I visited a small instrument firm that builds plant-research equipment to order, one customer at a time. It wants about 30 hand-held leaf photosynthesis meters a year, each with a pistol grip and a forearm stand. Breeding stations will use them to compare leaves on growing plants.

**What the meter must do**
- Measure 30 × 20 mm of leaf, the area behind all their existing data, under at least 1,000 µmol/m²/s of light.
- Give a reading within 20 s on a leaf that takes up 10 µmol/m²/s. Air at the leaf starts at 420 µmol/mol of CO2 and must not fall below 400.
- Hold the middle of the leaf area at least 200 mm ahead of the grip's middle, to reach into the canopy.
- Open at least 5 mm for the leaf, worked by the hand that holds the meter, with no more than 30 N at the fingers. The other hand guides the leaf, which then stays clamped without effort.

**Size and loads**
- Meter and stand together: under 3 kg, and ready to use inside a carrying case of 560 × 130 × 280 mm.
- People snatch it up by the grip: allow 62 N upward. The forearm puts 40 N on its rest.

**Power**
- A session lasts 3 h without a cable.
- It recharges within 10 h from the customer's console: 15 V, 0.5 A, on a five-pole lead.

**Surroundings**
- Open fields: sun, dust, insects, dew and a passing shower.
- The seals that touch the leaf wear out. Users must change them on site with hand tools, without opening the body.

This is a premium instrument, so quality counts before price, but the price can't carry tooling. We are a small instrument workshop: there is no money for moulds at this volume, and one fitter builds each meter at the bench.

---

## What the leaf and the hand ask for

The window, with rounded corners, exposes 5.9 cm² of leaf. At 10 µmol/m²/s it takes up 0.0059 µmol/s. To lower CO2 by 20 µmol/mol within 20 s, the air around it must stay below about 145 cm³.

The hand sets the structural load. Its 62 N acts 109 mm behind the tower, so the grip's root sees 62 × 0.109 = 6.8 N·m. The forearm's 40 N should go straight down into the table.

## Four choices

| Question | Chosen | Also weighed | Why it loses |
|---|---|---|---|
| How to measure uptake | Shut the air in and follow its CO2 | Steady flow past the leaf | At 0.6 l/min the difference is only about 14 µmol/mol, and both flow and incoming air must be measured too |
| How the jaw moves | Straight slide | Hinge at the tower, 74 mm behind the window | Opening 5 mm at the seal's heel means 8.7 mm at its toe, and the seal meets the leaf heel first |
| How the hand opens it | Trigger and rigid lever | Bowden cable | Two right-angle bends at a friction of 0.15 multiply the force by 1.6: 20 N becomes 32 N, over the limit |
| Battery | Two cells, 7.2 V, 3.4 Ah | One such cell, 12 Wh | Everything on for 3 h takes 4.4 × 3 = 13 Wh |

A motor could also open the jaw. The work is only about 0.23 J, and the hand is already there.

The chamber goes into a low nose, with a tower behind it for the slide. The grip stands behind the tower, over a tail that holds the battery. From grip to window is 230 mm.

## Sealing on a leaf

Two foam gaskets, 3 mm thick, hold the leaf between them. Each has 587 mm² of face. At 22 kPa, which squeezes the foam by 30 %, they need 13 N.

Two springs of 0.9 N/mm, each shortened by 11 mm, give 20 N. The leaf pushes back 74 mm ahead of the guide rods, and the carriage guides over 51 mm. With a friction of 0.2, 20 / (1 + 2 × 0.2 × 74 / 51) = 13 N reaches the leaf. A carriage half as tall would pass on only 9 N.

One carriage bore is 6.1 mm on its 6 mm rod. The other is 6.3 mm, so that the acetal can grow in the sun. The plays let the window shift by less than 1 mm, against gaskets 5 mm wide.

If the foam gives way, the carriage lands on the frame after 0.7 mm. An index plunger parks the head 7 mm up, so the foam is stored free.

## From two fingers to the lamp head

Trigger and hood are one lever, hinged under the grip. Squeezing swings the hood back; a rocker pushes the lattice lever's tail down, and its front end lifts the head by 8 mm. The gaskets' expansion takes 1.8 mm of this and leaves 6.2 mm for the leaf.

At the start, the springs and the head's weight make 22 N. Through the linkage this is 20 N at the fingers, 52 mm above the hinge. Pin friction should bring it to about 24 N. With the jaw fully open it is down to about 10 N, although the springs rise to 34 N. A set screw in the column is the open stop.

## Carrying it by the grip

The hand lifts under a forked ledge, whose prongs are joined by a saddle inside the thumb pad. A keel under the grip's base leads the load to an apron with two M4 screws. If the upright wall is ignored, each takes 6.8 / (2 × 0.023) = about 150 N. These and the wall's two M3 screws bear on steel sleeves, so the resin holds no preload.

The cradle's post stands on a rail that lies on the table and runs on 26 mm behind the post, past the cradle's rear edge. Forearm weight therefore can't tip the stand backwards.

## Air, infrared and light

The cavity is 88 × 44 × 24 mm. With the window's neck the gross volume is 98 cm³, before fan and cell take their share. Infrared crosses an 84 mm gilded cell between source and detector. A 30 mm fan stirs, behind a slotted screen against insects. A pump and two valves renew the air between leaves.

The lamp draws 0.21 A and should give about 1,200 µmol/m²/s. A Hall sensor reads the head's lift, by which the controller is to refuse a reading on an open jaw.

## Making thirty a year without moulds

| Pieces | Material | Process |
|---|---|---|
| Housing halves, tail, deck plate, tower cap, lamp cover | PA12 | Powder-printed, painted |
| Grip, trigger, rocker, cheeks, cradle and its socket | Tough resin | Printed; pivot holes reamed or drilled |
| Lattice lever | Aluminium 7075-T6 | Milled, anodised |
| Chamber, lid, bridge, head fitting, upper case, heat sink | Aluminium 6061-T6 | Milled |
| Source and detector cases | Aluminium 6061-T6 | Turned |
| Cell trough and roof | Brass C360 | Milled, polished, gilded |
| Pivot post | Brass C360 | Milled, nickel plated |
| Carriage; feet | Acetal | Milled; turned |
| Frame; pack strap | Aluminium 5052-H32 | Laser-cut; the frame also bent |
| Lifting strip, carriage plate, fan screen, stop pad | Stainless 304 | Laser-cut |
| Clamp springs | Stainless 304 | Coiled |
| Gaskets, post seal and pads | Foam | Cut from sheet |
| Rail, legs, post | Aluminium 6063-T6 | Sawn profile |
| Four boards | FR4 | Etched and assembled |

Printing allows ducts, bosses and ribs in one piece, but its threads need metal inserts. Milled pockets have corner radii that suit the cutters. Square edges could cut skin, so the lever's outline is rounded to 0.6 mm, its windows and wells are deburred, and caps close both ends of the rail and the outer ends of the legs.

Pump, valves, fan, optics, battery, switch, guide rods and brackets are bought.

## Wires and tubes

The main board stands in the tower, and its leads are plugged in from the near side while that is open. The lamp's lead has a slack loop for the head's travel. The thermistor has a plug of a different series, so it can't be swapped with the fan's. Air runs in 4 mm tube, down the tower and then under the frame's deck. A blocking diode keeps the console socket dead when unplugged.

## Building and servicing

The fitter closes and leak-tests the chamber first, then mounts it on the frame with the slide, valves and pump. The far housing half goes on, the leads are plugged in, and the near half closes. Grip, post seal, lever, lamp head, stand and tail follow. The post seal is foam on the tower's roof: without it, rain would run in through a gap of up to 2.5 mm round the pivot post.

For new gaskets, the user parks the head, removes the lamp cover, frees the lead, takes out one screw and slides the head forward. For the battery, one screw frees the tail. It draws back 8 mm and drops 26 mm; the 9 mm feet leave 3 mm over the rail.

## Against the brief

| Target | Verdict |
|---|---|
| 30 × 20 mm of leaf | Missed by 1.4 %, which the rounded corners take: lid, upper case and gaskets need square ones, unless the buyer confirms that the existing data come from such a window |
| 1,000 µmol/m²/s | To be tested; 1,200 estimated |
| Reading within 20 s | To be tested: the full fall takes under 14 s with the gross volume, but one change of air before it takes about 10 s; counted together they miss 20 s, unless a smaller fall proves accurate enough. The controller's program must therefore renew the air before the leaf is clamped, which leaves 98 / 145 × 20 = 13.5 s; how long renewing takes in stirred air must be measured |
| Air at the leaf never below 400 µmol/mol | Missed above a broad leaf that breathes through both faces; below the leaf, the controller must end each reading before the fall reaches 20 µmol/mol |
| Leaf 200 mm ahead | Met: 230 mm, middle to middle |
| 5 mm opening | Met: 6.2 mm between free gaskets |
| 30 N at the fingers | To be tested; about 24 N estimated, before the tower is closed and the springs are made stronger |
| Stays clamped | The springs hold the leaf without a hand, but a tight seal isn't shown: it gets 13 N and needs 13 N, at an assumed friction of 0.2, so stronger springs must add a margin |
| Under 3 kg | Met on estimate: 2.7 kg; the closures and the new lamp head must stay within the other 0.3 kg |
| Case 560 × 130 × 280 mm | Met: 506 × 116 × 254 mm |
| 62 N at the grip | To be tested |
| 40 N on the rest | Met with the arm central: 40 N on the 26 × 26 mm socket is 0.06 MPa, and the rail ends 3 mm behind the cradle; all of it on one edge to be tested |
| 3 h session | Met: 24.5 Wh / 4.4 W = 5.6 h |
| 10 h charge at 15 V, 0.5 A | Met by calculation: 3.4 Ah / 0.55 A = 6.2 h, about 7 h with the taper, at 0.35 A from the console. The socket has five pins; the buyer must confirm its type and pin order |
| Sun | Not shown: all the bare resin, from grip to cradle, needs a UV-proof paint, and its strength and the pack's temperature in full sun must be worked out |
| Dust, insects, dew, shower | Missed while tower, vents and neck gap are open; to be tested once they are closed |
| Gaskets changed on site | Met: a cross-head driver and a 2.5 mm key do it, with the housing shut |
| Price without tooling | No moulds needed; not costed |

These weak spots are still open. The tower is open round the lifting strip and the head's arm, so rain and dust can get in. Both need gaiters or sliding shutters, whose drag takes from the 13 N at the leaf. The foam needs all of that, so stronger springs must make up for the drag, which then counts twice on top of the trigger's 24 N; both forces must be measured with the tower closed. Rain and dust have other ways in too: ten vent slots in the nose, 1.8 mm wide, a 1 mm gap round the chamber's neck, and nine slots in the lamp cover's roof, right above the LED board's soldered end. The vents still need a breathable membrane inside, the neck a foam ring under the deck plate, and the soldered end a coat of silicone. Only the leaf's underside is measured, so a broad leaf that breathes through both faces reads low. If half its uptake is on top, the 5.9 × 0.21 = 1.2 cm³ of air shut in there falls below 400 µmol/mol in 2 × 1.2 / 145 × 20 = 0.3 s. Many field crops have such leaves, so chamber air must pass over the upper face too, which takes a new lamp head. The upper gasket crosses the joint round the glass, where its squeeze must be checked. There are 28 kinds of screw, which is a burden for one fitter; similar lengths must be merged.

## Rain in the tower, still air on the leaf

The model below is still open round strip, arm and neck and at its vents, and shuts in still air above the leaf. Both hold up its release, and so does the controller's program, which is still to be written.

design.py (build123d, millimetres) builds the pieces and their assembly, and ends with product, the parts list, where each made piece names the folder of its shop programs. Its other words: bodies: what moves as one, the first standing still; joins: how the copies of a body hold; joints: a tree, each at 0 in the pose drawn; after: joints that move first; holds_by: the pair that keeps a setting, or hand, or load; stops: copies that meet at the end of a range; loops: pins that close a linkage; springs: their two ends; cables: drawn only; order: each copy with the way it comes from, and how far; show: about six seconds of the product at work; along: threaded on before the wire is fixed; tube: a soft hose that may be pinched shut; in_place: wound, tied or threaded where it sits; carries: the load of its use; yearly: how many are made in a year; spec: the ratings, loads, sizes and flows of such a product; drives: what moves each axis; tools: tool points with their payload. Part 1 of 4:

FILE: design.py
"""Hand-held closed-chamber leaf photosynthesis meter with pistol grip, on its forearm stand.

Squeezing the trigger swings the hood back; the rocker pushes the lattice lever's tail down and the lamp head lifts.
Two springs clamp the leaf on the chamber, where a fan stirs the air and an infrared cell follows the fall of CO2.
"""
import functools
import math

from build123d import *


# ---------------------------------------------------------------- stand (heights from the table)
PROFILE, LEG_HEIGHT, CORE_D, CORNER_HOLE_D, CORNER_HOLE_AT = 20, 40, 4.2, 3.4, 7
SLOT_STEPS = [(3, 0), (3, 1.8), (4.1, 1.8), (4.1, 4.6), (2.5, 4.6), (2.5, 6.2)]  # 20 series, slot 6: half width, depth
SLOT_LIP, SLOT_DEPTH = SLOT_STEPS[1][1], SLOT_STEPS[-1][1]
RAIL_LENGTH, RAIL_REAR = 500, -259
LEG_LENGTH, LEG_X = 45, (32, 190)
POST_X, POST_LENGTH = -223, 70
LEG_BRACKET, POST_BRACKET, BRACKET_FLANGE, BRACKET_SCREW_AT, BRACKET_RIB = 30, 26, 4.5, 19, 2
CAP_THICK = 3
PEG_CORE, PEG_LENGTH, PEG_NOSE = 2.6, 5, 1  # an end cap's two pegs stand clear in the profile's corner holes
PEG_RIBS, PEG_RIB_WIDTH, PEG_RIB_D = 4, 0.4, CORNER_HOLE_D + 0.04  # their crush ribs, 3.7 across when new, take up the holes' size and spacing; drawn as crushed
SOCKET_SIDE, SOCKET_BOTTOM, SOCKET_TOP, SOCKET_SCREW_Z = 26, 72, 95, 80
PRINT_PLAY = 0.3  # a side, wherever a printed face slides or plugs
CRADLE_LENGTH, CRADLE_R, CRADLE_THICK, CRADLE_ANGLE, CRADLE_FLOOR, CRADLE_CORNER, CRADLE_EDGE_R = 66, 75, 4, 35, 101, 15, 1.2
STRAP_SLOT, STRAP_ANGLE = (50, 6, 0.5), 29
PAD_LENGTH, PAD_THICK, PAD_ANGLE, PAD_ARC, PAD_COUNT = 55, 2, 8, 7.7, 6
FOOT_D, FOOT_HEIGHT, FOOT_Y = 14, 9, 19

# ---------------------------------------------------------------- housing (x from the tower's rear face, heights from the underside)
METER = Location((0, 0, LEG_HEIGHT + FOOT_HEIGHT))
HALF, WALL, EDGE_R = 41, 3, 3
TOWER_LENGTH, TOWER_TOP, NOSE_TIP, NOSE_TOP = 92, 115, 214, 63
NOSE_TAPER_X, NOSE_TIP_HALF, CHIN_X, CHIN_RISE = 189, 30, 197, 8
SEAM_TURN_X, SEAM_TIP_Y, LAP = 185, -12, 2
LOW_SCREWS, TOP_SCREW, DEEP_SCREW = [(12, 10.5), (170, 10.5)], (21, 103), (87, 110)
SIDE_SEAT, DEEP_SEAT, FOOT_BOSS = 37.8, 6, (11, 9.5)
VENT_X, VENT_PITCH, VENT_COUNT, VENT_WIDTH, VENT_Z = 166, 4.2, 5, 1.8, (25.5, 48)
DECK_X, DECK_HALF, DECK_THICK, LEAF_WAY = (106, 185), 37.5, 3, (21, 0.6)
DECK_SCREWS = [(x, y) for x in (110.5, 180.5) for y in (-33, 33)]
SPIGOT_HALF, SPIGOT_Z, SPIGOT_LENGTH = 34, (3, 19), 5  # the tail plugs into the housing
CAP_BOSS, CAP_BOSS_D, CAP_TOP, CAP_STEP_TOP = (70.5, 24.5), 32, 135, 127
CAP_SCREWS, INTAKE = [(79.5, 16), (62, 33.5)], (48, 20)
FILTER_SEAT, FILTER_Y, FILTER_THICK, FILTER_Z, DUCT_D = 12, 7, 14, 126, 5  # the filter stands 5 out of the boss's far side, to be pulled

# ---------------------------------------------------------------- tail, grip and linkage
TAIL_TIP, TAIL_TOP, TAIL_HALF, TAIL_TIP_HALF, TAIL_TAPER_X, TAIL_KNEE_X, TAIL_TIP_Z = -140, 50, 38, 26, -60, -82, 42
TAIL_SCREW_X, SLOPE_AT, SWITCH_Y, TOGGLE_THROW = -131, 20, -21, 10
TAIL_RECESS, SLEEVE_FLANGE, LOW_HEAD = (13, 9.6, 1.2), (9, 0.8), 2.8
TAIL_SLEEVE, TAIL_INSERT, INSERT_HEAD = (4.5, 7, 3), (6, 7), (8, 1)  # the tail's screw clamps a steel sleeve on the insert's brass head (55 MPa at 1 N m), and no resin
SEAM_RELIEF = (1, 2, 15)  # the seam between tail and housing widens at its foot
SOCKET_AT, SOCKET_FLAT = (-24, 33), 5.3  # the console's socket in the tail's far side
PACK_X, PACK_SIZE, PACK_Z, PACK_POST, PACK_RIB_X = -42, (69, 38, 19), 4, 24, 22  # two 18650 cells lying lengthwise
PACK_PAD, PACK_PAD_FITTED, PACK_PLUG = (20, 14, 3), 2, (6, 10, 9)  # a pad on top and one in front, which takes packs from 68 to 70 long
CHARGE_BOARD, CHARGE_AT, CHARGE_BOSS = (36, 34), (-7, 3), (8, 5)  # on the inside of the tail's slope
CHARGE_HOLES = [(u, v) for u in (-14, 14) for v in (-13, 13)]
CHARGE_PLUGS = {"pack": (14, 0), "switch": (-14, 0), "meter": (0, -13), "console": (0, 13.5)}
BASE_TIP, BASE_HALF, BASE_TIP_HALF, BASE_TOP, BASE_WALL, BASE_WALL_TOP, BASE_EDGE_R = -138, 33, 23, 54, 6, 109, 0.8
KEEL_Z, APRON_THICK, APRON_HALF, APRON_Z = 38, 12, 20, 25
LOWER_GRIP_SCREW, LOWER_SLEEVE, LOWER_WASHER = (13, 31), (4.3, 7), (4.3, 12, 1)
UPPER_GRIP_SCREW, UPPER_SLEEVE, UPPER_COUNTERBORE = (24, 102), (3.2, 5), (7.6, 3)
SMALL_WASHER, GLUE_PLAY, RIB_Y, RIB_HEIGHT, RIB_BLEND = (3.2, 7, 0.5), 0.2, (11.5, 14.5), 3.5, 2
COLUMN_X, COLUMN_HALF, COLUMN_TOP, CHANNEL_HALF = (-101, -58), 15, 144, 10.5
LEDGE_REAR, LEDGE_Z, LEDGE_EDGE_R, FORK_HALF, FORK_FLOOR, CHEEK_RELIEF = -119, (142, 147), 2, 7.3, 135, 5.5
THUMB_PAD, THUMB_PAD_GAP = (15, 29, 16), 1.5  # firm closed-cell EVA, 30 % at 200 kPa; the hand's 62 N are 180 kPa under the saddle
SADDLE_HALF, SADDLE_Z = 11.5, 131  # inside the pad a saddle joins both prongs into a channel 16 deep, which carries the hand at 4 to 6 MPa
# The trigger's foot swings in a closed well. Rain runs from its floor through a duct into a standpipe of the tail, and out underneath, clear of pack and board;
# the standpipe is long enough for the tail to be drawn back, and weep holes drain the tail's own floor
SUMP_Z, SUMP_FLOOR, SUMP_REAR, DRAIN_AT, DRAIN_BORE, DRAIN_WALL, DRAIN_FALL, DRAIN_PLAY = 37.5, 2.5, -86, (-75, 26), (5, 4), 1.5, 1.5, 0.5
SPOUT_Z, STANDPIPE_TOP, TAIL_DRAW, WEEP_D, WEEP_HOLES = 26, 32, 8, 4, [(-76, -24), (-42, 0), (-8, -30), (-8, 30)]
TRIGGER_PIN, TRIGGER_LEAN, TRIGGER_TRAVEL = (-66, 45), 6, 15.5  # its hinge lies under the grip base
TRIGGER_HALF, TRIGGER_FRONT, TRIGGER_BACK = 10, 9, -14
HOOD_HALF, HOOD_REAR, HOOD_Z, HOOD_WALL, HOOD_R, HOOD_PIN = 19, -50, (100, 152), 3.5, 30, (-44, 146)
ROCKER_LEAN, ROCKER_HALF, ROCKER_R, ROCKER_LEG, ROCKER_SCREW, ROCKER_PIN, ROCKER_SHOULDER = 15, 7, 5.5, -15, -15, -34.5, -10
CHEEK_WIDTH, CHEEK_IN, CHEEK_OUT = 13, 6.3, 10
STOP_Z, STOP_LENGTH = 70.5, 20  # the stop screw's end stands out of the column's back
STOP_NUT_X, STOP_PAD_D, STOP_PAD_Z = -94, 8, 28.5
PIVOT, LEVER_HALF, CHORD, WINDOW_R, LEVER_EDGE_R = (12, 121), 6, 1.7, 1.3, 0.6
LEVER_TOP = [(-150, 58.6, 2), (-116, 51, 60), (-69, 31, 60), (0, 20.6, 80), (84.5, 23, 2.5)]
LEVER_BOTTOM = [(-153.5, 47, 4), (-59, 18.6, 100), (0, -4.2, 8), (35, 5, 80), (54, 4.3, 10), (86, 19, 2)]
LEVER_BAYS = [(-141, -135), (-126, -121.5), *[(x, x + 8) for x in range(-120, -20, 10)], (-20, -10.5), (9, 18), (20, 29.5), (31.5, 40), (62.5, 71.5)]
TIP_BAY, TIP_CHORD = (73.5, 83), 1.2
LEVER_WELLS = [(-141, -135), (-126, -112), (-110, -92), (-90, -72), (-70, -52), (-50, -42), (-40, -32), (-30, -10.5),
               (-7, 7), (9, 29.5), (31.5, 40), (42.5, 60.5), (62.5, 71.5)]
WELL_HALF, WELL_R = 4.2, 2.1
LIFT_PIN, LIFT_SLOT = (53, 10.7), 6
PIN_D, TRIGGER_PIN_D, PIN_PLAY, BOLT_HOLE, CHEEK_HOLE = 3, 4, 0.04, 4.2, 3.3

# ---------------------------------------------------------------- frame and head guide
SHEET, FRAME_TOP, FRAME_HALF, FRAME_FRONT, FRAME_SKIRT, FRAME_WALL_HALF = 2, 21, 35, 192, 5.5, 30
BRIDGE_Z, BRIDGE_FRONT, BRIDGE_SCREW_Y, POST_SIZE, POST_SEAT = (99, 107), 82, 8, (6, 8), 2
POST_SEAL, POST_SEAL_GRIP = (17, 16, 1.5), 0.5  # foam on the tower's roof, whose hole is cut smaller than the post
ROD_X, ROD_Y, ROD_D = 76, 22, 6
ROD_STUD, ROD_PILOT, ROD_THREAD, ROD_FLATS = (4, 7), 1.2, 13, (5, 61, 67)  # the foot's stud is piloted in a reamed hole of the deck
ROD_SEAT, SPRING_SEAT = (6.04, 4), (9.6, 1.5)  # in the bridge's underside
CARRIAGE_SIZE, CARRIAGE_TOP, CARRIAGE_ARCH, CARRIAGE_PLATE = (14, 58), 73, (30, 52), 16
OVERTRAVEL = 0.7  # below shut the carriage lands on the deck, with the lamp cover's skirt still 0.8 clear of the leaf
CARRIAGE_BORES = {-ROD_Y: 6.1, ROD_Y: 6.3}  # one guides, the other leaves the acetal room to grow in the sun
SPRING_WIRE, SPRING_OUTER, SPRING_COILS, SPRING_FREE = 0.9, 9, 12, 38.5  # 0.9 N/mm each: 20 N, of which 13 N reach the leaf past the guide's friction
ARM_X, ARM_Z, ARM_HALF, ARM_THICK, ARM_SCREWS = (48, 102.5), 68, 8, 9, (ROD_X - 3.5, ROD_X + 3.5)
ARM_PLAY = 0.05
STRIP_THICK, STRIP_WIDTH, STRIP_SCREWS, STRIP_HEEL = 3, 10, (53, 63), 67  # the strip's foot is clamped in a rebate of the arm, its heel against the shoulder
HEAD_DOWEL_X, HEAD_SCREW_X, TONGUE_X, TONGUE_HALF, FORK_MOUTH = 87.5, 98.5, 84, 4, 0.8  # the head's tongue slides onto a dowel; its one screw lies outside the tower
DOWEL_HOLE = 2.98  # reamed under size, a press fit for the m6 dowel
# A linear Hall sensor faces the strip's magnet and reads the head's lift: 9.4 mT shut, 6.1 at 1 mm, 4.1 at 1.8 mm, where the gaskets part, and about none when open.
# The controller takes the clamp as shut only under 1 mm, a threshold that is taught on a feeler gauge at calibration.
HALL_Y, HALL_HEIGHT, HALL_EARS, MAGNET, MAGNET_SEAT, MAGNET_Z = -7, 4, (-7.5, 7.5), (4, 3), 4.2, 101
PARK_LIFT, PARK_PIN_D, PARK_STROKE, PARK_THREAD, PARK_BOSS = 7, 3, 4.5, (6, 10), (13, 8)  # a plunger in the far wall props the carriage, to store the gaskets unsqueezed
MAIN_BOARD, MAIN_BOARD_Z, MAIN_STANDOFF, BOARD_THICK = (60, 64), 62, 8, 1.6
MAIN_HOLES = [(u, v) for u in (-26, 26) for v in (-28, 28)]
MAIN_PLUGS = {"supply": (-14, -27), "pump": (1, -27), "inlet": (8.5, -27), "outlet": (16, -27),
              "preamp": (24, -15.5), "thermistor": (24, -4), "fan": (24, 3.5), "lift": (-24, -17), "source": (-24, -8), "lamp": (-14, 27)}

# ---------------------------------------------------------------- chamber and gas path
WINDOW_X, WINDOW, GASKET_WIDTH, GASKET_THICK, GASKET_SQUEEZE = 150, (30, 20), 5, 3, 0.9  # soft closed-cell EPDM: 30 % at 22 kPa
CHAMBER_X, CHAMBER_SIZE, CAVITY, CAVITY_R, CHAMBER_FLOOR = 139, (106, 57, 31), (88, 44), 10, 7
CHAMBER_SCREWS = [(x, y) for x in (-48, 48) for y in (-24, 24)]
SEAL_OFFSET, SEAL_GROOVE, SEAL_CORD = 2.5, (2.1, 1.15), 1.5
LID_THICK, NECK_HEIGHT = 4, 6
BEAM_Z, CASE_BORE, CASE_FLANGE, CASE_SPIGOT, CASE_HOLE, CASE_SCREW_Y, CASE_GROOVE = 14.5, 14, (24, 3), 10.5, 8.3, 9.5, (11.6, 3, 5.1)
CASE_SPIGOT_D = CASE_BORE - 0.1
SOURCE_HUB, SAPPHIRE = (13, 12), (10, 1)
CELL_LENGTH, CELL_BORE, CELL_FLOOR, CELL_WALL, CELL_GAP, CELL_OVERLAP, CELL_ROOF, CELL_POST = 84, 8, 3.5, 2.5, 2, 4, 1.5, 7
CELL_HALF = CELL_BORE / 2 + CELL_WALL + CELL_GAP
CELL_SCREWS = [(x, y) for x in (-38.5, 38.5) for y in (-6.25, 6.25)]
FAN_SIDE, FAN_THICK, FAN_GAP, FAN_SCREWS = 30, 6, 2, [(-12, -12), (12, 12)]  # 30 mm fan, holes 24 apart
SCREEN, SCREEN_SLOT, SCREEN_PITCH, SCREEN_SLOTS = (36, 32, 0.5), (0.8, 19), 1.6, 18  # keeps insects and crumbs off the fan and out of the cell
PORT_X, LINE_Y, LINE_Z, VALVE_X, VALVE_EARS, VALVE_STROKE = 36, 16, 12, 10, (9, -27), 4
PUMP_SCREWS, TUBE_D, TUBE_BORE, BARB = [(42, 10), (54, 10)], 4, 2.5, (2.7, 1.6, 6)
PROBE_AT, FEED_AT = (-26, 23), (-12, 23)
ELBOW_HEX, ELBOW_THREAD, ELBOW_OUTLET, ELBOW_AXIS = (7, 6.5), 7, (4, 7), 3.5  # both wall fittings are swivel elbows, whose potted leads leave along the wall, 3 clear of the housing
FEED_SWIVEL, FAN_PLUG, FAN_PLUG_NOSE = 30, (5, 8), (3, 4, 1.2)  # the fan's leads pass over the thermistor; its plug goes in inside the chamber
PREAMP_BOARD, PREAMP_STANDOFF, DETECTOR_PINS = (44, 30), 5, 5.08  # TO-39 pin circle

# ---------------------------------------------------------------- lamp head
COVER_X, COVER_HALF, COVER_TOP, COVER_STEP_X, COVER_SKIRT, COVER_REAR_EDGE, COVER_ROOF = (103, 177), 30, 86, 128, 64.5, 67.5, 2
COVER_SCREWS, COVER_SLOT, COVER_SLOT_PITCH, COVER_SLOT_COUNT = (111, 162), (116, 168, 1.2), 4.5, 9
UPPER_X, UPPER_HALF, UPPER_STEP_X, UPPER_STEP, UPPER_THICK = (106, 174), 26.8, 126, 2.5, 9.5
COVER_WALL, GLASS = 3, (34, 24, 1)  # the glass shuts the chamber over a leaf that is narrower than the window
LAMP_SCREWS = [(x, y) for x in (-19.5, 19.5) for y in (-13.5, 13.5)]
LED_BOARD_X, SINK_SIZE, SINK_BASE, FIN_THICK, FIN_Y = (-33, 23), (46, 38, 6), 2.5, 1.2, (-18.4, -9, -4.5, 0, 4.5, 9, 18.4)
LED_PADS_X, LEAD_CLIP_AT, LEAD_CLIP_RISE, LEAD_CLIP_TAB, LAMP_LEAD_D = -26, (-39, 5.5), 3, 1.5, 1.6

PITCH = {2: 0.4, 2.5: 0.45, 3: 0.5, 4: 0.7, 5: 0.8, 6: 1}
CLEAR = {2: 2.2, 2.5: 2.8, 3: 3.4, 4: 4.5, 5: 5.5}
INSERT_LENGTH = {2.5: 4, 3: 4, 4: 5, 5: 6, 6: 8}
LEAD_IN = 0.4
UP, DOWN, FRONT, BACK, FAR, NEAR = (0, 0, 1), (0, 0, -1), (1, 0, 0), (-1, 0, 0), (0, 1, 0), (0, -1, 0)
CUT = Mode.SUBTRACT


def turned(point, degrees):
    """A point of the side view, turned anticlockwise about its origin."""
    c, s = math.cos(math.radians(degrees)), math.sin(math.radians(degrees))
    return point[0] * c - point[1] * s, point[0] * s + point[1] * c


def plus(a, b):
    return a[0] + b[0], a[1] + b[1]


# ---------------------------------------------------------------- sizes that follow from the above
CHAMBER_TOP = FRAME_TOP + CHAMBER_SIZE[2]
NECK_TOP = CHAMBER_TOP + LID_THICK + NECK_HEIGHT
UPPER_Z = NECK_TOP + 2 * (GASKET_THICK - GASKET_SQUEEZE)
UPPER_TOP = UPPER_Z + UPPER_THICK
CARRIAGE_Z = FRAME_TOP + OVERTRAVEL
CARRIAGE_HEIGHT = CARRIAGE_TOP - CARRIAGE_Z
PARK_Z = CARRIAGE_Z + PARK_LIFT - PARK_PIN_D / 2
ARM_MID = ARM_Z + ARM_THICK / 2
ROD_LENGTH, SPRING_FITTED = BRIDGE_Z[0] + ROD_SEAT[1] - FRAME_TOP, BRIDGE_Z[0] + SPRING_SEAT[1] - CARRIAGE_TOP
FRAME_REAR = WALL + SHEET
STRIP_X, STRIP_PIN_Z = plus(PIVOT, LIFT_PIN)
TAIL_SCREW_SEAT = TAIL_TOP + TAIL_SLEEVE[2] + SLEEVE_FLANGE[1]
THUMB_PAD_X = COLUMN_X[0] - THUMB_PAD[0] - THUMB_PAD_GAP
PACK_BAY = (PACK_X - PACK_SIZE[0] / 2, PACK_X + PACK_SIZE[0] / 2 + PACK_PAD_FITTED)
LOWER_SEAT, UPPER_SEAT = -APRON_THICK, UPPER_COUNTERBORE[1] - BASE_WALL  # where the grip's washers lie
ROCKER_AT = plus(TRIGGER_PIN, turned(HOOD_PIN, -TRIGGER_LEAN))
TAIL_PIN_AT = plus(ROCKER_AT, turned((ROCKER_LEG, ROCKER_PIN), -ROCKER_LEAN))
TAIL_PIN = (TAIL_PIN_AT[0] - PIVOT[0], TAIL_PIN_AT[1] - PIVOT[1])
SLOPE = math.degrees(math.atan2(TAIL_TIP_Z, TAIL_KNEE_X - TAIL_TIP))
SQUEEZED = math.radians(TRIGGER_TRAVEL - TRIGGER_LEAN)
STOP_TIP = TRIGGER_PIN[0] + TRIGGER_BACK / math.cos(SQUEEZED) - (STOP_Z + 1.5 - TRIGGER_PIN[1]) * math.tan(SQUEEZED)


def linkage(squeeze):
    """Rocker angle on the hood, lever angle and lift of the head when the trigger has turned by squeeze."""
    hood = plus(TRIGGER_PIN, turned(HOOD_PIN, squeeze - TRIGGER_LEAN))
    link, arm, span = math.hypot(ROCKER_LEG, ROCKER_PIN), math.hypot(*TAIL_PIN), math.dist(hood, PIVOT)
    heading = lambda a, b: math.degrees(math.atan2(b[1] - a[1], b[0] - a[0])) % 360
    lever = heading(PIVOT, hood) + math.degrees(math.acos((arm ** 2 + span ** 2 - link ** 2) / (2 * arm * span))) - heading(PIVOT, TAIL_PIN_AT)
    rocker = heading(hood, plus(PIVOT, turned(TAIL_PIN, lever))) - heading(ROCKER_AT, TAIL_PIN_AT) - squeeze
    lift = (LIFT_PIN[1] + LIFT_PIN[0] * math.sin(math.radians(lever))) / math.cos(math.radians(lever)) - LIFT_PIN[1]
    return rocker, lever, lift


ROCKER_TRAVEL, LEVER_TRAVEL, HEAD_LIFT = linkage(TRIGGER_TRAVEL)  # 39 degrees, 8.5 degrees, 8 mm


# ================================================================ features
def corner_arcs(corners):
    """Start, middle and end of each corner (u, v[, radius]) of a closed outline."""
    out = []
    for k, c in enumerate(corners):
        here = Vector(*c[:2])
        if len(c) < 3 or not c[2]:
            out.append((here, here, here))
            continue
        a, b = ((Vector(*corners[i % len(corners)][:2]) - here).normalized() for i in (k - 1, k + 1))
        half = math.radians(a.get_angle(b)) / 2
        out.append((here + a * (c[2] / math.tan(half)), here + (a + b).normalized() * (c[2] / math.sin(half) - c[2]), here + b * (c[2] / math.tan(half))))
    return out


def outline(plane, corners):
    """A sketch from corners with radii."""
    if sum(a[0] * b[1] - b[0] * a[1] for a, b in zip(corners, [*corners[1:], corners[0]])) < 0:
        corners = corners[::-1]
    arcs = corner_arcs(corners)
    edges = []
    for (start, middle, end), following in zip(arcs, [*arcs[1:], arcs[0]]):
        if (end - start).length > 1e-6:
            edges.append(Edge.make_three_point_arc(start, middle, end))
        if (following[0] - end).length > 1e-6:
            edges.append(Edge.make_line(end, following[0]))
    return plane * Face(Wire(edges))


def rect(u0, u1, v0, v1, r=0):
    return [(u0, v0, r), (u1, v0, r), (u1, v1, r), (u0, v1, r)]


def centred(length, width, r=0, u=0):
    return rect(u - length / 2, u + length / 2, -width / 2, width / 2, r)


def hexagon(across_flats):
    return [turned((across_flats / math.sqrt(3), 0), 60 * k) for k in range(6)]


def both_sides(corners):
    """Closes half an outline by its mirror image in v."""
    return [*corners, *[(c[0], -c[1], *c[2:]) for c in reversed(corners)]]


def plan(corners, z0, z1, mode=Mode.ADD):
    extrude(outline(Plane.XY.offset(z0), corners), z1 - z0, dir=UP, mode=mode)


def side(corners, y0, y1, mode=Mode.ADD):
    extrude(outline(Plane.XZ.offset(-y0), corners), y1 - y0, dir=FAR, mode=mode)


def across(corners, x0, x1, mode=Mode.ADD):
    extrude(outline(Plane.YZ.offset(x0), corners), x1 - x0, dir=FRONT, mode=mode)


def block(x, y, z, mode=Mode.ADD):
    with Locations((min(x), min(y), min(z))):
        Box(abs(x[1] - x[0]), abs(y[1] - y[0]), abs(z[1] - z[0]), align=Align.MIN, mode=mode)


def boss(at, way, d, length, mode=Mode.ADD):
    with Locations(Plane(at, z_dir=way)):
        Cylinder(d / 2, length, align=(Align.CENTER, Align.CENTER, Align.MIN), mode=mode)


def hole(at, way, d, depth):
    boss(at, way, d, depth, CUT)


def lathe(steps, mode=Mode.ADD, plane=Plane.XY):
    """Revolves (radius, z) steps about the plane's normal."""
    revolve(outline(Plane(plane.origin, x_dir=plane.x_dir, z_dir=-plane.y_dir), steps), Axis(plane.origin, plane.z_dir), mode=mode)


def drill_depth(d, thread):
    return thread + 2 * PITCH[d]


def tapped(at, way, d, thread):
    """A blind thread over its tap drill's hole."""
    core, deep = (d - PITCH[d]) / 2, drill_depth(d, thread)
    lathe([(0, 0), (d / 2, 0), (d / 2, thread), (core, thread), (core, deep), (0, deep + 0.6 * core)], CUT, Plane(at, z_dir=way))


def countersunk(at, way, d, depth):
    """A clearance hole with the 90 degree seat of a head of 2.24 d."""
    head, shank = 1.12 * d, CLEAR[d] / 2
    lathe([(0, -1), (head, -1), (head, 0), (shank, head - shank), (shank, depth), (0, depth)], CUT, Plane(at, z_dir=way))


def lead_in(at, way, d):
    """The chamfer at a bore's mouth."""
    lathe([(0, 0), (d / 2 + LEAD_IN, 0), (d / 2, LEAD_IN), (0, LEAD_IN)], CUT, Plane(at, z_dir=way))


def pin_bore(x, z, half, d):
    """A crosswise bore, chamfered at both ends."""
    hole((x, -half, z), FAR, d, 2 * half)
    for way in (-1, 1):
        lead_in((x, way * half, z), (0, -way, 0), d)


def insert_seat(at, way, d, depth):
    """The hole for a heat-set insert, with room for the screw's tip behind it."""
    hole(at, way, d + 1, INSERT_LENGTH[d])
    hole(at, way, d + 0.4, depth)


# ================================================================ stand
def profile_outline(height):
    """The 20 series section, 20 wide, with a slot every 20."""
    notch = [(-u, depth) for u, depth in SLOT_STEPS] + SLOT_STEPS[::-1]
    corners = []
    for quarter in range(4):
        length, reach = (PROFILE, height / 2) if quarter % 2 == 0 else (height, PROFILE / 2)
        corners.append((*turned((-length / 2, -reach), 90 * quarter), 0.8))
        for middle in range((PROFILE - length) // 2, length // 2, PROFILE):
            corners += [(*turned((middle + u, depth - reach), 90 * quarter), 0.4) for u, depth in notch]
    return corners


def profile_voids(height):
    round_void = lambda u, v, d: rect(u - d / 2, u + d / 2, v - d / 2, v + d / 2, d / 2)
    corner_v = height / 2 - PROFILE / 2 + CORNER_HOLE_AT
    voids = [round_void(u, v, CORNER_HOLE_D) for u in (-CORNER_HOLE_AT, CORNER_HOLE_AT) for v in (-corner_v, corner_v)]
    keyhole = [(8.4, 4.5, 1), (3.2, 4.5, 1), (1, 7.6, 0.5), (1.8, 9.2, 1), (1.8, 11.8, 1.6)]
    return voids + [round_void(0, 0, CORE_D) if height == PROFILE else both_sides(keyhole + [(-u, v, r) for u, v, r in reversed(keyhole)])]


def profile_section(plane, height):
    return Face(outline(plane, profile_outline(height)).outer_wire(), [outline(plane, void).outer_wire() for void in profile_voids(height)])


def make_rail():
    with BuildPart() as rail:
        extrude(profile_section(Plane.YZ, PROFILE), RAIL_LENGTH, dir=FRONT)
    return rail.part


POST_THREAD, FOOT_COUNTERBORE = 12, 7.5


def make_post():
    with BuildPart() as post:
        extrude(profile_section(Plane.XY, PROFILE), POST_LENGTH, dir=UP)
        hole((0, 0, POST_LENGTH), DOWN, 5, POST_THREAD)
    return post.part


def make_leg():
    with BuildPart() as leg:
        extrude(profile_section(Plane.YZ, LEG_HEIGHT), LEG_LENGTH, dir=FRONT)
        under_foot = (FOOT_Y - PROFILE / 2, 0, -LEG_HEIGHT / 2)  # the meter's screw
        hole(under_foot, UP, CLEAR[4], LEG_HEIGHT)
        hole(under_foot, UP, FOOT_COUNTERBORE, SLOT_DEPTH)
    return leg.part


def make_foot():
    with BuildPart() as foot:
        Cylinder(FOOT_D / 2, FOOT_HEIGHT, align=(Align.CENTER, Align.CENTER, Align.MIN))
        chamfer(foot.edges().filter_by(GeomType.CIRCLE), 0.5)
        hole((0, 0, 0), UP, CLEAR[4], FOOT_HEIGHT)
    return foot.part


def make_cradle_socket():
    height, floor = SOCKET_TOP - SOCKET_BOTTOM, PROFILE + POST_LENGTH - SOCKET_BOTTOM
    with BuildPart() as socket:
        plan(centred(SOCKET_SIDE, SOCKET_SIDE, 1.5), 0, height + 1.5)
        boss((0, 0, height - 7), FRONT, 11, SOCKET_SIDE / 2 + 2)
        plan(centred(PROFILE + 2 * PRINT_PLAY, PROFILE + 2 * PRINT_PLAY), 0, floor, CUT)
        chamfer(socket.faces().sort_by(Axis.Z)[0].inner_wires()[0].edges(), 2 * LEAD_IN)
        hole((0, 0, 0), UP, CLEAR[5], height + 2)
        hole((0, 0, SOCKET_SCREW_Z - SOCKET_BOTTOM), NEAR, CLEAR[4], SOCKET_SIDE)
    return socket.part


def arc_strip(outer, inner, degrees):
    """A piece of ring about the cradle's axis, hanging below it."""
    spot = lambda r, a: turned((0, -r), a)
    with BuildSketch(Plane.YZ) as strip:
        with BuildLine():
            for r in (outer, inner):
                ThreePointArc(spot(r, -degrees), spot(r, 0), spot(r, degrees))
            for a in (-degrees, degrees):
                Line(spot(outer, a), spot(inner, a))
        make_face()
    return strip.sketch


def make_cradle():
    under = SOCKET_TOP - CRADLE_FLOOR - CRADLE_R
    with BuildPart() as cradle:
        extrude(arc_strip(CRADLE_R + CRADLE_THICK, CRADLE_R, CRADLE_ANGLE), CRADLE_LENGTH / 2, both=True)
        tips = [e for e in cradle.edges().filter_by(GeomType.LINE) if abs(e.length - CRADLE_THICK) < 0.01]
        fillet(tips, CRADLE_CORNER)
        fillet([e for face in cradle.faces().sort_by(SortBy.AREA)[-2:] for e in face.edges()], CRADLE_EDGE_R)
        plan(centred(SOCKET_SIDE + 5, SOCKET_SIDE + 5, 3), under, -CRADLE_R - 1)
        plan(centred(SOCKET_SIDE + 2 * PRINT_PLAY, SOCKET_SIDE + 2 * PRINT_PLAY, 1.5), under, under + 1.5, CUT)
        for angle in (-STRAP_ANGLE, STRAP_ANGLE):
            extrude(outline(Plane(Rot(angle, 0, 0) * Pos(0, 0, -CRADLE_R)), centred(*STRAP_SLOT)), 1.5 * CRADLE_THICK, both=True, mode=CUT)
        countersunk((0, 0, -CRADLE_R), DOWN, 5, 8)
    return cradle.part


def make_cradle_pad():
    with BuildPart() as pad:
        extrude(arc_strip(CRADLE_R, CRADLE_R - PAD_THICK, PAD_ARC / 2), PAD_LENGTH / 2, both=True)
    return pad.part


# ================================================================ housing
@functools.cache
def housing_body(inset):
    """The housing's outer shape, made smaller all round by inset."""
    slant = 1.1 * inset
    with BuildPart() as body:
        side([(inset, inset), (CHIN_X - inset / 5, inset, 12 - inset), (NOSE_TIP + 5, CHIN_RISE + 2.3 + slant), (NOSE_TIP + 5, NOSE_TOP - inset),
              (TOWER_LENGTH - inset, NOSE_TOP - inset), (TOWER_LENGTH - inset, TOWER_TOP - inset), (inset, TOWER_TOP - inset)], -HALF, HALF)
        plan(both_sides([(inset, HALF - inset), (NOSE_TAPER_X - inset / 5, HALF - inset, 20 - inset), (NOSE_TIP - inset, NOSE_TIP_HALF - inset * 0.65, 6 - inset)]),
             0, TOWER_TOP, Mode.INTERSECT)
        if inset < EDGE_R - 1:
            upright = lambda e: e.bounding_box().size.X < 0.01 and e.center().X > TOWER_LENGTH + 1 and e.bounding_box().size.Z > 5
            crosswise = lambda e: e.bounding_box().size.X < 0.01 and e.bounding_box().size.Z < 0.01 and e.center().X < NOSE_TIP - 4 and e.center().Z < NOSE_TOP + 1
            fillet([e for e in body.edges() if e.center().X > inset + 0.01 and not upright(e) and not crosswise(e)], EDGE_R - inset)
    return body.part


def far_of_seam(shift):
    """All that lies beyond the seam between the halves, in plan."""
    run = (NOSE_TIP + 10 - SEAM_TURN_X) / (NOSE_TIP - SEAM_TURN_X)
    return [(-10, shift), (SEAM_TURN_X, shift), (NOSE_TIP + 10, SEAM_TIP_Y * run + shift), (NOSE_TIP + 10, 2 * HALF), (-10, 2 * HALF)]


@functools.cache
def housing_shell():
    """Both halves as one, with the bosses and openings that they share."""
    deck_seat = NOSE_TOP - DECK_THICK
    with BuildPart() as shell:
        add(housing_body(0))
        add(housing_body(WALL), mode=CUT)
        block((DECK_X[0] - 3, DECK_X[1] + 3), (WALL - HALF - 0.5, HALF - WALL + 0.5), (deck_seat - 2.5, deck_seat + 1))
        for x, y in DECK_SCREWS:
            block((x - 4, x + 4), (math.copysign(29.5, y), math.copysign(HALF - WALL + 0.5, y)), (deck_seat - 9, deck_seat))
        plan(rect(*DECK_X, -DECK_HALF, DECK_HALF, 0.5), deck_seat, NOSE_TOP + 1, CUT)
        plan(rect(DECK_X[0] + 3, DECK_X[1] - 3, -28, 28, 3), deck_seat - 3, NOSE_TOP, CUT)
        for x, y in DECK_SCREWS:
            insert_seat((x, y, deck_seat), DOWN, 2.5, 7)
        for way in (-1, 1):
            for x, z in (*LOW_SCREWS, TOP_SCREW):
                boss((x, way * FRAME_HALF, z), (0, way, 0), 11, HALF - FRAME_HALF - 2)
                hole((x, way * SIDE_SEAT, z), (0, way, 0), 7.5, 5)
                hole((x, way * HALF, z), (0, -way, 0), CLEAR[3], 7)
            for x in LEG_X:
                boss((x, way * FOOT_Y, 1), UP, FOOT_BOSS[0], FOOT_BOSS[1] - 1)
                insert_seat((x, way * FOOT_Y, 0), UP, 4, FOOT_BOSS[1] - 1.5)
            for (y, z), (_, sleeve) in ((LOWER_GRIP_SCREW, LOWER_SLEEVE), (UPPER_GRIP_SCREW, UPPER_SLEEVE)):
                hole((0, way * y, z), FRONT, sleeve + 2 * PRINT_PLAY, WALL)
                lead_in((0, way * y, z), FRONT, sleeve + 2 * PRINT_PLAY)
            for k in range(VENT_COUNT):
                x = VENT_X + k * VENT_PITCH
                side(rect(x - VENT_WIDTH / 2, x + VENT_WIDTH / 2, *VENT_Z, VENT_WIDTH / 2), way * (HALF - 1.5) - 2.5, way * (HALF - 1.5) + 2.5, CUT)
        side(rect(DEEP_SCREW[0] - 4.3, TOWER_LENGTH - 2, DEEP_SCREW[1] - 4.3, TOWER_TOP - 2, 1), WALL - HALF - 0.5, HALF - WALL + 0.5)
        hole((DEEP_SCREW[0], -DEEP_SEAT, DEEP_SCREW[1]), NEAR, 6.2, HALF)
        hole((DEEP_SCREW[0], 0, DEEP_SCREW[1]), NEAR, CLEAR[3], DEEP_SEAT)
        insert_seat((DEEP_SCREW[0], 0, DEEP_SCREW[1]), FAR, 3, 8)
        block((PIVOT[0] - 5.5, PIVOT[0] + 5.5), (-5, 5), (TOWER_TOP - WALL, TOWER_TOP), CUT)  # pivot post
        block((STRIP_X - 10, STRIP_X + 17), (-5.5, 5.5), (TOWER_TOP - WALL, TOWER_TOP), CUT)  # lifting strip
        across(rect(-ARM_HALF - 3.5, ARM_HALF + 3.5, NOSE_TOP + 2, BRIDGE_Z[0], 1), TOWER_LENGTH - WALL, TOWER_LENGTH, CUT)  # head fitting
        across(rect(-SPIGOT_HALF, SPIGOT_HALF, *SPIGOT_Z), 0, WALL, CUT)
        across(rect(-BRIDGE_SCREW_Y - 4, BRIDGE_SCREW_Y + 4, *BRIDGE_Z, 1), 0, WALL, CUT)
    return shell.part


def lap_joint(play):
    """The far half's lip along the floor and the nose, or with play its rebate."""
    with BuildPart() as lip:
        add(housing_shell())
        add(housing_body(WALL / 2 - play), mode=Mode.INTERSECT)
        plan(far_of_seam(-LAP - play), 0, TOWER_TOP, Mode.INTERSECT)
        block((-1, DEEP_SCREW[0] + 10), (-HALF, HALF), (BRIDGE_Z[0] - 1, TOWER_TOP), CUT)
        block((-1, DECK_X[1] + 4), (-HALF, HALF), (SPIGOT_Z[1] - 1, TOWER_TOP), CUT)
        block((-1, 10 - play), (-HALF, HALF), (0, TOWER_TOP), CUT)
    return lip.part


def make_near_housing():
    with BuildPart() as half:
        add(housing_shell())
        plan(far_of_seam(0), -1, TOWER_TOP + 1, CUT)
        add(lap_joint(0.25), mode=CUT)
    return half.part


def make_far_housing():
    with BuildPart() as half:
        add(housing_shell())
        plan(far_of_seam(0), -1, TOWER_TOP + 1, Mode.INTERSECT)
        add(lap_joint(0))
        for x, y in CAP_SCREWS:
            hole((x, y, TOWER_TOP - WALL), UP, CLEAR[2.5], WALL)
        hole((*INTAKE, TOWER_TOP - WALL), UP, 10, WALL)
        radius, depth = PARK_BOSS[0] / 2, PARK_BOSS[1]
        side([(ROD_X - radius, FRAME_TOP + 0.5, 1), (ROD_X + radius, FRAME_TOP + 0.5, 1), (ROD_X + radius, PARK_Z + radius, 6), (ROD_X - radius, PARK_Z + radius, 6)], HALF - depth, HALF - 1)
        insert_seat((ROD_X, HALF, PARK_Z), NEAR, PARK_THREAD[0], depth)
    return half.part


def make_deck_plate():
    middle = sum(DECK_X) / 2
    with BuildPart() as deck:
        plan(centred(DECK_X[1] - DECK_X[0] - 2 * PRINT_PLAY, 2 * (DECK_HALF - PRINT_PLAY), 0.5, middle - WINDOW_X), -DECK_THICK, 0)
        plan(centred(LEAF_WAY[0], 2 * HALF), -LEAF_WAY[1], 0, CUT)
        plan(centred(WINDOW[0] + 2 * GASKET_WIDTH + 2, WINDOW[1] + 2 * GASKET_WIDTH + 2, 6), -DECK_THICK, 0, CUT)
        for x, y in DECK_SCREWS:
            countersunk((x - WINDOW_X, y, 0), DOWN, 2.5, DECK_THICK)
    return deck.part


def make_tower_cap():
    """Round filter boss with its duct, and the block and lug at the tower's front edge."""
    top, step, level = CAP_TOP - TOWER_TOP, CAP_STEP_TOP - TOWER_TOP, FILTER_Z - TOWER_TOP
    local = lambda x, y: (x - CAP_BOSS[0], y - CAP_BOSS[1])
    (rear, near), (front, _), (block_rear, block_near), (_, lug_y) = local(42, 8.5), local(TOWER_LENGTH, 0), local(82.5, -13), local(0, 0)
    with BuildPart() as cap:
        plan(rect(rear, 0, near + 0.5, 5.5, 1), 0, top - 1)
        plan([(0, near + 0.5), (block_rear, near + 0.5), (block_rear, block_near, 1), (front, block_near, 1.5), (front, 5.5, 3), (0, 5.5)], 0, step)
        side([(front - 2, 2.5), (front + 13, 2.5, 2.5), (front + 13, step, 6.5), (front - 2, step)], lug_y - 4.5, lug_y + 4.5)
        lathe([(0, 0), (CAP_BOSS_D / 2, 0), (CAP_BOSS_D / 2, top, 1), (0, top)])
        hole((0, FILTER_Y - 4, level), FAR, FILTER_SEAT - 3, 4)
        hole((0, FILTER_Y, level), FAR, FILTER_SEAT, CAP_BOSS_D / 2)
        start, end = Vector(0, FILTER_Y - 3, level), Vector(*local(*INTAKE), level)
        hole(start, end - start, DUCT_D, (end - start).length)
        insert_seat((*local(*INTAKE), 0), UP, 5, level + 3)
        for x, y in CAP_SCREWS:
            insert_seat((*local(x, y), 0), UP, 2.5, 7)
    return cap.part


# ================================================================ tail and grip
def on_slope(y):
    """The plane of the tail's sloping underside, where the switch sits."""
    x, z = plus((TAIL_KNEE_X, 0), turned((-SLOPE_AT, 0), -SLOPE))
    out = turned((0, -1), -SLOPE)
    return Plane((x, y, z), x_dir=(-out[1], 0, out[0]), z_dir=(out[0], 0, out[1]))


CONSOLE_FACE = Plane((SOCKET_AT[0], TAIL_HALF, SOCKET_AT[1]), x_dir=FRONT, z_dir=FAR)
CHARGE_SEAT = Plane(on_slope(CHARGE_AT[1]).from_local_coords((CHARGE_AT[0], 0, -WALL - CHARGE_BOSS[1])), x_dir=on_slope(0).x_dir, z_dir=-on_slope(0).z_dir)


def tail_body(inset):
    rise, taper = math.tan(math.radians(SLOPE / 2)), (TAIL_HALF - TAIL_TIP_HALF) / (TAIL_TAPER_X - TAIL_TIP)
    tip_z = TAIL_TIP_Z + inset * (1 / math.cos(math.radians(SLOPE)) - math.tan(math.radians(SLOPE)))
    with BuildPart() as body:
        side([(inset, inset), (TAIL_KNEE_X + inset * rise, inset), (TAIL_TIP + inset, tip_z), (TAIL_TIP + inset, TAIL_TOP - inset), (inset, TAIL_TOP - inset)], -HALF, HALF)
        plan(both_sides([(inset, TAIL_HALF - inset), (TAIL_TAPER_X, TAIL_HALF - inset, 60), (TAIL_TIP + inset, TAIL_TIP_HALF - inset * (1 - taper))]), 0, TAIL_TOP, Mode.INTERSECT)
        if not inset:
            fillet([e for e in body.edges() if e.center().X < -0.01 and not (e.bounding_box().size.X < 0.01 and e.bounding_box().size.Z > 20)], 2)
    return body.part


def round_drain(wall):
    """Rear, front, near and far side of the drain's upright bore, grown by wall."""
    return [middle + way * (size / 2 + wall) for middle, size in zip(DRAIN_AT, DRAIN_BORE) for way in (-1, 1)]


def drain_duct(wall, mode=Mode.ADD):
    """From the floor of the trigger's well, falling to the far side, and down as a spout."""
    (rear, front, near, far), start, low, high = round_drain(wall), CHANNEL_HALF - 1, SUMP_Z - wall, SUMP_Z + DRAIN_BORE[1] + wall
    across([(start, low), (CHANNEL_HALF + 1, low), (near, low - DRAIN_FALL, 2.5 - wall), (near, SPOUT_Z), (far, SPOUT_Z), (far, high - DRAIN_FALL, 3 + wall), (start, high)], rear, front, mode)

def make_tail():
    pack_top, play = PACK_Z + PACK_SIZE[2] + PACK_PAD_FITTED, PRINT_PLAY
    with BuildPart() as tail:
        add(tail_body(0))
        add(tail_body(WALL), mode=CUT)
        plan(both_sides([(1, BASE_HALF - 4), (TAIL_TAPER_X, BASE_HALF - 4), (TAIL_SCREW_X + 7, BASE_TIP_HALF - 3, 3)]), TAIL_TOP - WALL, TAIL_TOP, CUT)
        block((-WALL, 0), (WALL - TAIL_HALF, TAIL_HALF - WALL), (WALL, SPIGOT_Z[1] + 2))
        block((0, SPIGOT_LENGTH), (play - SPIGOT_HALF, SPIGOT_HALF - play), (SPIGOT_Z[0] + play, SPIGOT_Z[1] - play))
        chamfer(tail.edges().group_by(Axis.X)[-1], 2 * LEAD_IN)
        across(rect(2.5 - SPIGOT_HALF, SPIGOT_HALF - 2.5, SPIGOT_Z[0] + 2.2, SPIGOT_Z[1] - 2.2, 2), -WALL, SPIGOT_LENGTH, CUT)
        side([(TAIL_TIP + 2, TAIL_TOP - 1), (TAIL_TIP + 2, TAIL_TIP_Z + 1), (TAIL_SCREW_X + 6, TAIL_TIP_Z - 8.5), (TAIL_SCREW_X + 6, TAIL_TOP - 1)], -6, 6)
        for d, depth in (INSERT_HEAD, TAIL_INSERT, (CLEAR[4], TAIL_INSERT[1] + 2)):
            hole((TAIL_SCREW_X, 0, TAIL_TOP), DOWN, d, depth)
        (rear, front), width = PACK_BAY, PACK_SIZE[1] / 2 + 0.5
        block((rear - 2, rear), (-PACK_PAD[0] / 2, PACK_PAD[0] / 2), (WALL - 1, PACK_Z + 6))  # the pack's end stops
        block((front, -WALL), (-PACK_PAD[0] / 2, PACK_PAD[0] / 2), (WALL - 1, SPIGOT_Z[1] + 2))
        for way in (-1, 1):  # ribs under the pack, and the strap's posts
            block((PACK_X + way * PACK_RIB_X - 2, PACK_X + way * PACK_RIB_X + 2), (-width - 2, width + 2), (WALL - 1, PACK_Z + 10))
            boss((PACK_X, way * PACK_POST, WALL - 1), UP, 8.5, pack_top - WALL + 1)
            insert_seat((PACK_X, way * PACK_POST, pack_top), DOWN, 3, 9)
            block((-SEAM_RELIEF[0], 0), (way * (TAIL_HALF - SEAM_RELIEF[1]), way * TAIL_HALF), (0, SEAM_RELIEF[2]), CUT)
        block(PACK_BAY, (-width, width), (PACK_Z, pack_top), CUT)
        rear, front, near, far = round_drain(DRAIN_WALL + DRAIN_PLAY)  # the standpipe, and the notch that the spout passes the rim by
        back, ahead = rear - DRAIN_WALL, front + TAIL_DRAW + DRAIN_WALL
        plan([(back, near - DRAIN_WALL, 2), (ahead, near - DRAIN_WALL, 2), (ahead, TAIL_HALF - 2), (back, far + WALL)], WALL - 1, STANDPIPE_TOP)
        plan(rect(rear, front + TAIL_DRAW, near, far, 0.5), 0, STANDPIPE_TOP, CUT)
        plan(rect(rear + TAIL_DRAW, front + TAIL_DRAW, near, far, 0.5), TAIL_TOP - WALL, TAIL_TOP, CUT)
        for x, y in WEEP_HOLES:
            hole((x, y, 0), UP, WEEP_D, WALL)
        for u, v in CHARGE_HOLES:
            at = CHARGE_SEAT.from_local_coords((u, v, 0))
            boss(at, -CHARGE_SEAT.z_dir, CHARGE_BOSS[0], CHARGE_BOSS[1] + 1)
            insert_seat(at, -CHARGE_SEAT.z_dir, 2.5, CHARGE_BOSS[1] + 1)
        for face, d in ((on_slope(SWITCH_Y), 6), (CONSOLE_FACE, 12)):
            hole(face.origin, -face.z_dir, d + 2 * play, WALL + 0.5)
        for way in (-1, 1):  # two ribs keep the switch from turning, and a flat the socket
            extrude(outline(on_slope(SWITCH_Y).offset(1 - WALL), rect(-5, 5, way * (4 + play), way * 6)), -5)
        extrude(outline(CONSOLE_FACE, rect(-4, 4, SOCKET_FLAT + play, 7)), -WALL)
    return tail.part


PACK_STRAP = centred(2 * PACK_POST + 9, 14, 3)


def make_pack_strap():
    with BuildPart() as strap:
        plan(PACK_STRAP, 0, SHEET)
        for x in (-PACK_POST, PACK_POST):
            hole((x, 0, 0), UP, CLEAR[3], SHEET)
    return strap.part


def make_pack_pad():
    with BuildPart() as pad:
        plan(centred(*PACK_PAD[:2], 1), 0, PACK_PAD[2])
    return pad.part


def make_grip():
    """Ribbed base with its keel, drained well and apron, upright wall, hollow column and the forked ledge on its saddle, in one print."""
    (rear, front), (under, over), ledge_half = COLUMN_X, LEDGE_Z, COLUMN_HALF - 0.3
    sump_toe, sump_under = DRAIN_AT[0] - DRAIN_BORE[0] / 2 - 0.5, SUMP_Z - SUMP_FLOOR
    with BuildPart() as ledge:
        side([(LEDGE_REAR, under, 1), (rear + 1, under, 3), (rear + 8, under - 9), (rear + 12, under - 9), (rear + 12, over), (LEDGE_REAR, over, 1)], -ledge_half, ledge_half)
        across([(-ledge_half, SADDLE_Z), (ledge_half, SADDLE_Z), (ledge_half, over, LEDGE_EDGE_R), (-ledge_half, over, LEDGE_EDGE_R)], LEDGE_REAR, front, Mode.INTERSECT)
        plan(rect(LEDGE_REAR, front, -ledge_half, ledge_half, LEDGE_EDGE_R), SADDLE_Z, over, Mode.INTERSECT)
    with BuildPart() as grip:
        side([(BASE_TIP, TAIL_TOP), (0, TAIL_TOP), (0, BASE_WALL_TOP), (-BASE_WALL, BASE_WALL_TOP), (-BASE_WALL, BASE_TOP, 10), (BASE_TIP, BASE_TOP)], -BASE_HALF, BASE_HALF)
        plan(both_sides([(0, BASE_HALF), (TAIL_TAPER_X, BASE_HALF, 60), (BASE_TIP, BASE_TIP_HALF, 1)]), TAIL_TOP, BASE_WALL_TOP, Mode.INTERSECT)
        fillet([e for e in grip.edges() if e.bounding_box().min.Z > BASE_TOP - 0.01 and e.center().X < -0.01 and (abs(e.center().Y) > 1 or e.center().X < BASE_TIP + 1)], BASE_EDGE_R)
        plan(both_sides([(front, COLUMN_HALF, 3), (rear, COLUMN_HALF, 11)]), BASE_TOP - 1, COLUMN_TOP + 4)
        at_root = lambda e: abs(e.center().Z - BASE_TOP) < 0.01 and abs(e.center().Y) < COLUMN_HALF + 0.1 and rear - 0.1 < e.center().X < front + 0.1
        fillet([e for e in grip.edges() if at_root(e)], 4.5)
        side([(rear + 5, COLUMN_TOP + 4), (-79, COLUMN_TOP), (front + 1, COLUMN_TOP), (front + 1, COLUMN_TOP + 5), (rear + 5, COLUMN_TOP + 5)], -HALF, HALF, CUT)
        add(ledge.part)
        side([(THUMB_PAD_X, SADDLE_Z), (rear, SADDLE_Z, 2.5), (rear + 7, SADDLE_Z - 12), (rear + 7, under + 1), (THUMB_PAD_X, under + 1)], -SADDLE_HALF, SADDLE_HALF)
        side([(rear, TAIL_TOP + 1), (rear, TAIL_TOP - 2), (sump_toe - 3, sump_under, 4), (front + 4, sump_under, 4), (front + 10, KEEL_Z, 4), (0, KEEL_Z), (0, TAIL_TOP + 1)],
             -COLUMN_HALF, COLUMN_HALF)  # the keel, which carries the trigger's pin
        drain_duct(DRAIN_WALL)
        across([(-APRON_HALF, APRON_Z, 4), (APRON_HALF, APRON_Z, 4), (APRON_HALF, TAIL_TOP + 1), (-APRON_HALF, TAIL_TOP + 1)], LOWER_SEAT, 0)
        (inner, outer), crest, foot = RIB_Y, BASE_TOP + RIB_HEIGHT, RIB_BLEND + 0.5
        rib = [(inner - foot, TAIL_TOP + 1), (outer + foot, TAIL_TOP + 1), (outer + foot, BASE_TOP), (outer, BASE_TOP, RIB_BLEND), (outer, crest, 1),
               (inner, crest, 1), (inner, BASE_TOP, RIB_BLEND), (inner - foot, BASE_TOP)]
        for way in (-1, 1):
            across([(way * y, *rest) for y, *rest in rib], front - 2, -BASE_WALL + 1)
            for (y, z), (_, sleeve), seat in ((LOWER_GRIP_SCREW, LOWER_SLEEVE, LOWER_SEAT), (UPPER_GRIP_SCREW, UPPER_SLEEVE, UPPER_SEAT)):
                hole((seat, way * y, z), FRONT, sleeve + GLUE_PLAY, -seat)
                lead_in((0, way * y, z), BACK, sleeve + GLUE_PLAY)
            hole((UPPER_SEAT, way * UPPER_GRIP_SCREW[0], UPPER_GRIP_SCREW[1]), BACK, *UPPER_COUNTERBORE)
        plan(both_sides([(front + 7, CHANNEL_HALF), (rear + 5, CHANNEL_HALF, 4)]), BASE_TOP, COLUMN_TOP + 5, CUT)
        side([(SUMP_REAR, BASE_TOP), (SUMP_REAR, TAIL_TOP - 2), (sump_toe, SUMP_Z), (front, SUMP_Z, 2), (front, BASE_TOP)], -CHANNEL_HALF, CHANNEL_HALF, CUT)
        drain_duct(0, CUT)
        across(rect(-FORK_HALF, FORK_HALF, FORK_FLOOR, over + 5, 2), LEDGE_REAR, rear + 8, CUT)  # the lever dips in here, and the cheeks between the tips
        side([(LEDGE_REAR, under - 2), (LEDGE_REAR + CHEEK_RELIEF, under + 2.5, 1), (LEDGE_REAR + CHEEK_RELIEF, over), (LEDGE_REAR, over)], -CHANNEL_HALF, CHANNEL_HALF, CUT)
        boss((rear + 2, 0, STOP_Z), FRONT, 14, STOP_NUT_X + 5 - rear - 2)
        hole((rear, 0, STOP_Z), FRONT, CLEAR[4], STOP_NUT_X - rear)
        across([(y, STOP_Z + z) for y, z in hexagon(7 + 2 * PRINT_PLAY)], STOP_NUT_X, STOP_NUT_X + 5, CUT)
        pin_bore(*TRIGGER_PIN, COLUMN_HALF, TRIGGER_PIN_D)
        plan(centred(*TAIL_RECESS[:2], TAIL_RECESS[1] / 2, TAIL_SCREW_X + 1), BASE_TOP - TAIL_RECESS[2], BASE_TOP, CUT)
        hole((TAIL_SCREW_X, 0, TAIL_TOP), UP, TAIL_SLEEVE[1] + GLUE_PLAY, BASE_TOP - TAIL_TOP)
    return grip.part


THUMB_PAD_SECTION = [(-THUMB_PAD[1] / 2, 0), (-THUMB_PAD[1] / 2, -THUMB_PAD[2], 1), (THUMB_PAD[1] / 2, -THUMB_PAD[2], 1), (THUMB_PAD[1] / 2, 0),
                     (SADDLE_HALF, 0), (SADDLE_HALF, SADDLE_Z - LEDGE_Z[0]), (-SADDLE_HALF, SADDLE_Z - LEDGE_Z[0]), (-SADDLE_HALF, 0)]


def make_thumb_pad():
    with BuildPart() as pad:
        plan(THUMB_PAD_SECTION, 0, THUMB_PAD[0])
    return pad.part


def make_trigger():
    """Finger scallops and hood are one lever, drawn upright over its hinge."""
    low, top = HOOD_Z
    face, inner, gap = TRIGGER_FRONT, HOOD_HALF - HOOD_WALL, ROCKER_HALF + PRINT_PLAY
    scallops = [(face, 30.5, 4), (23.5, 30.5, 2.2), (23.5, 34, 2.2), (14, 42.5, 9), (23, 52, 2.2), (14, 62, 9), (23.5, 71.5, 2.2), (23.5, 76, 2.2), (face, 76, 4)]
    with BuildPart() as hood:
        side([(HOOD_REAR, low, 14), (face, low, 1.5), (face, top, HOOD_R), (HOOD_REAR, top, 1)], -HOOD_HALF, HOOD_HALF)
        fillet([e for e in hood.edges() if abs(e.center().Y) > HOOD_HALF - 0.01], 0.8)
        side([(HOOD_REAR - 1, low - 1), (face - 3, low - 1), (face - 3, low + 8, 1), (-10, low + 8, 1), (-10, top - 7), (-20, top - 4),
              (HOOD_PIN[0] + 14, top - 4), (HOOD_PIN[0] + 6, HOOD_PIN[1] - 6, 4), (HOOD_REAR - 1, HOOD_PIN[1] - 6)], -inner, inner, CUT)
    with BuildPart() as trigger:
        side([(-6, -6, 5), (6, -6, 5), (6, 10.5), (face, 10.5), *scallops, (face, low + 1), (face - 1, low + 1), (face - 1, low + 12), (-10, low + 12),
              (-10, low), (TRIGGER_BACK, 36), (TRIGGER_BACK, 12, 4)], -TRIGGER_HALF, TRIGGER_HALF)
        fillet([e for e in trigger.edges() if abs(e.center().Y) > TRIGGER_HALF - 0.01 and e.center().X > face - 0.01 and 12 < e.center().Z < low], 2)
        add(hood.part)
        across(rect(-gap, gap, 85, top - 8, 1), TRIGGER_BACK - 2, face + 1, CUT)  # the lever passes here
        block((HOOD_REAR, HOOD_PIN[0] + 9), (-gap, gap), (low, top), CUT)
        block((HOOD_REAR, TRIGGER_BACK), (-gap, gap), (low, top - 4), CUT)
        pin_bore(*HOOD_PIN, HOOD_HALF, BOLT_HOLE)
        hole((4, -TRIGGER_HALF, 53), FAR, 7, 2 * TRIGGER_HALF)
        hole((TRIGGER_BACK, 0, STOP_PAD_Z), FRONT, STOP_PAD_D + 2 * PRINT_PLAY, STRIP_THICK)
        pin_bore(0, 0, TRIGGER_HALF, TRIGGER_PIN_D)
    return trigger.part


def make_stop_pad():
    with BuildPart() as pad:
        boss((0, 0, 0), UP, STOP_PAD_D, STRIP_THICK)
    return pad.part


def make_rocker():
    r, leg = ROCKER_R, ROCKER_LEG
    with BuildPart() as rocker:
        side([(r, r, r), (leg - r, r, 3), (leg - r, ROCKER_SCREW + 0.4), (leg + 0.3, ROCKER_SCREW - r, 2), (leg + r, ROCKER_SCREW - r, 3), (leg + r, -r, 1.5), (r, -r, r)],
             -ROCKER_HALF, ROCKER_HALF)
        for way in (-1, 1):  # the cheeks butt against these shoulders
            block((leg - r, leg + r), (way * CHEEK_IN, way * ROCKER_HALF), (ROCKER_SCREW - r, ROCKER_SHOULDER), CUT)
        pin_bore(0, 0, ROCKER_HALF, BOLT_HOLE)
        pin_bore(leg, ROCKER_SCREW, CHEEK_IN, BOLT_HOLE)
    return rocker.part
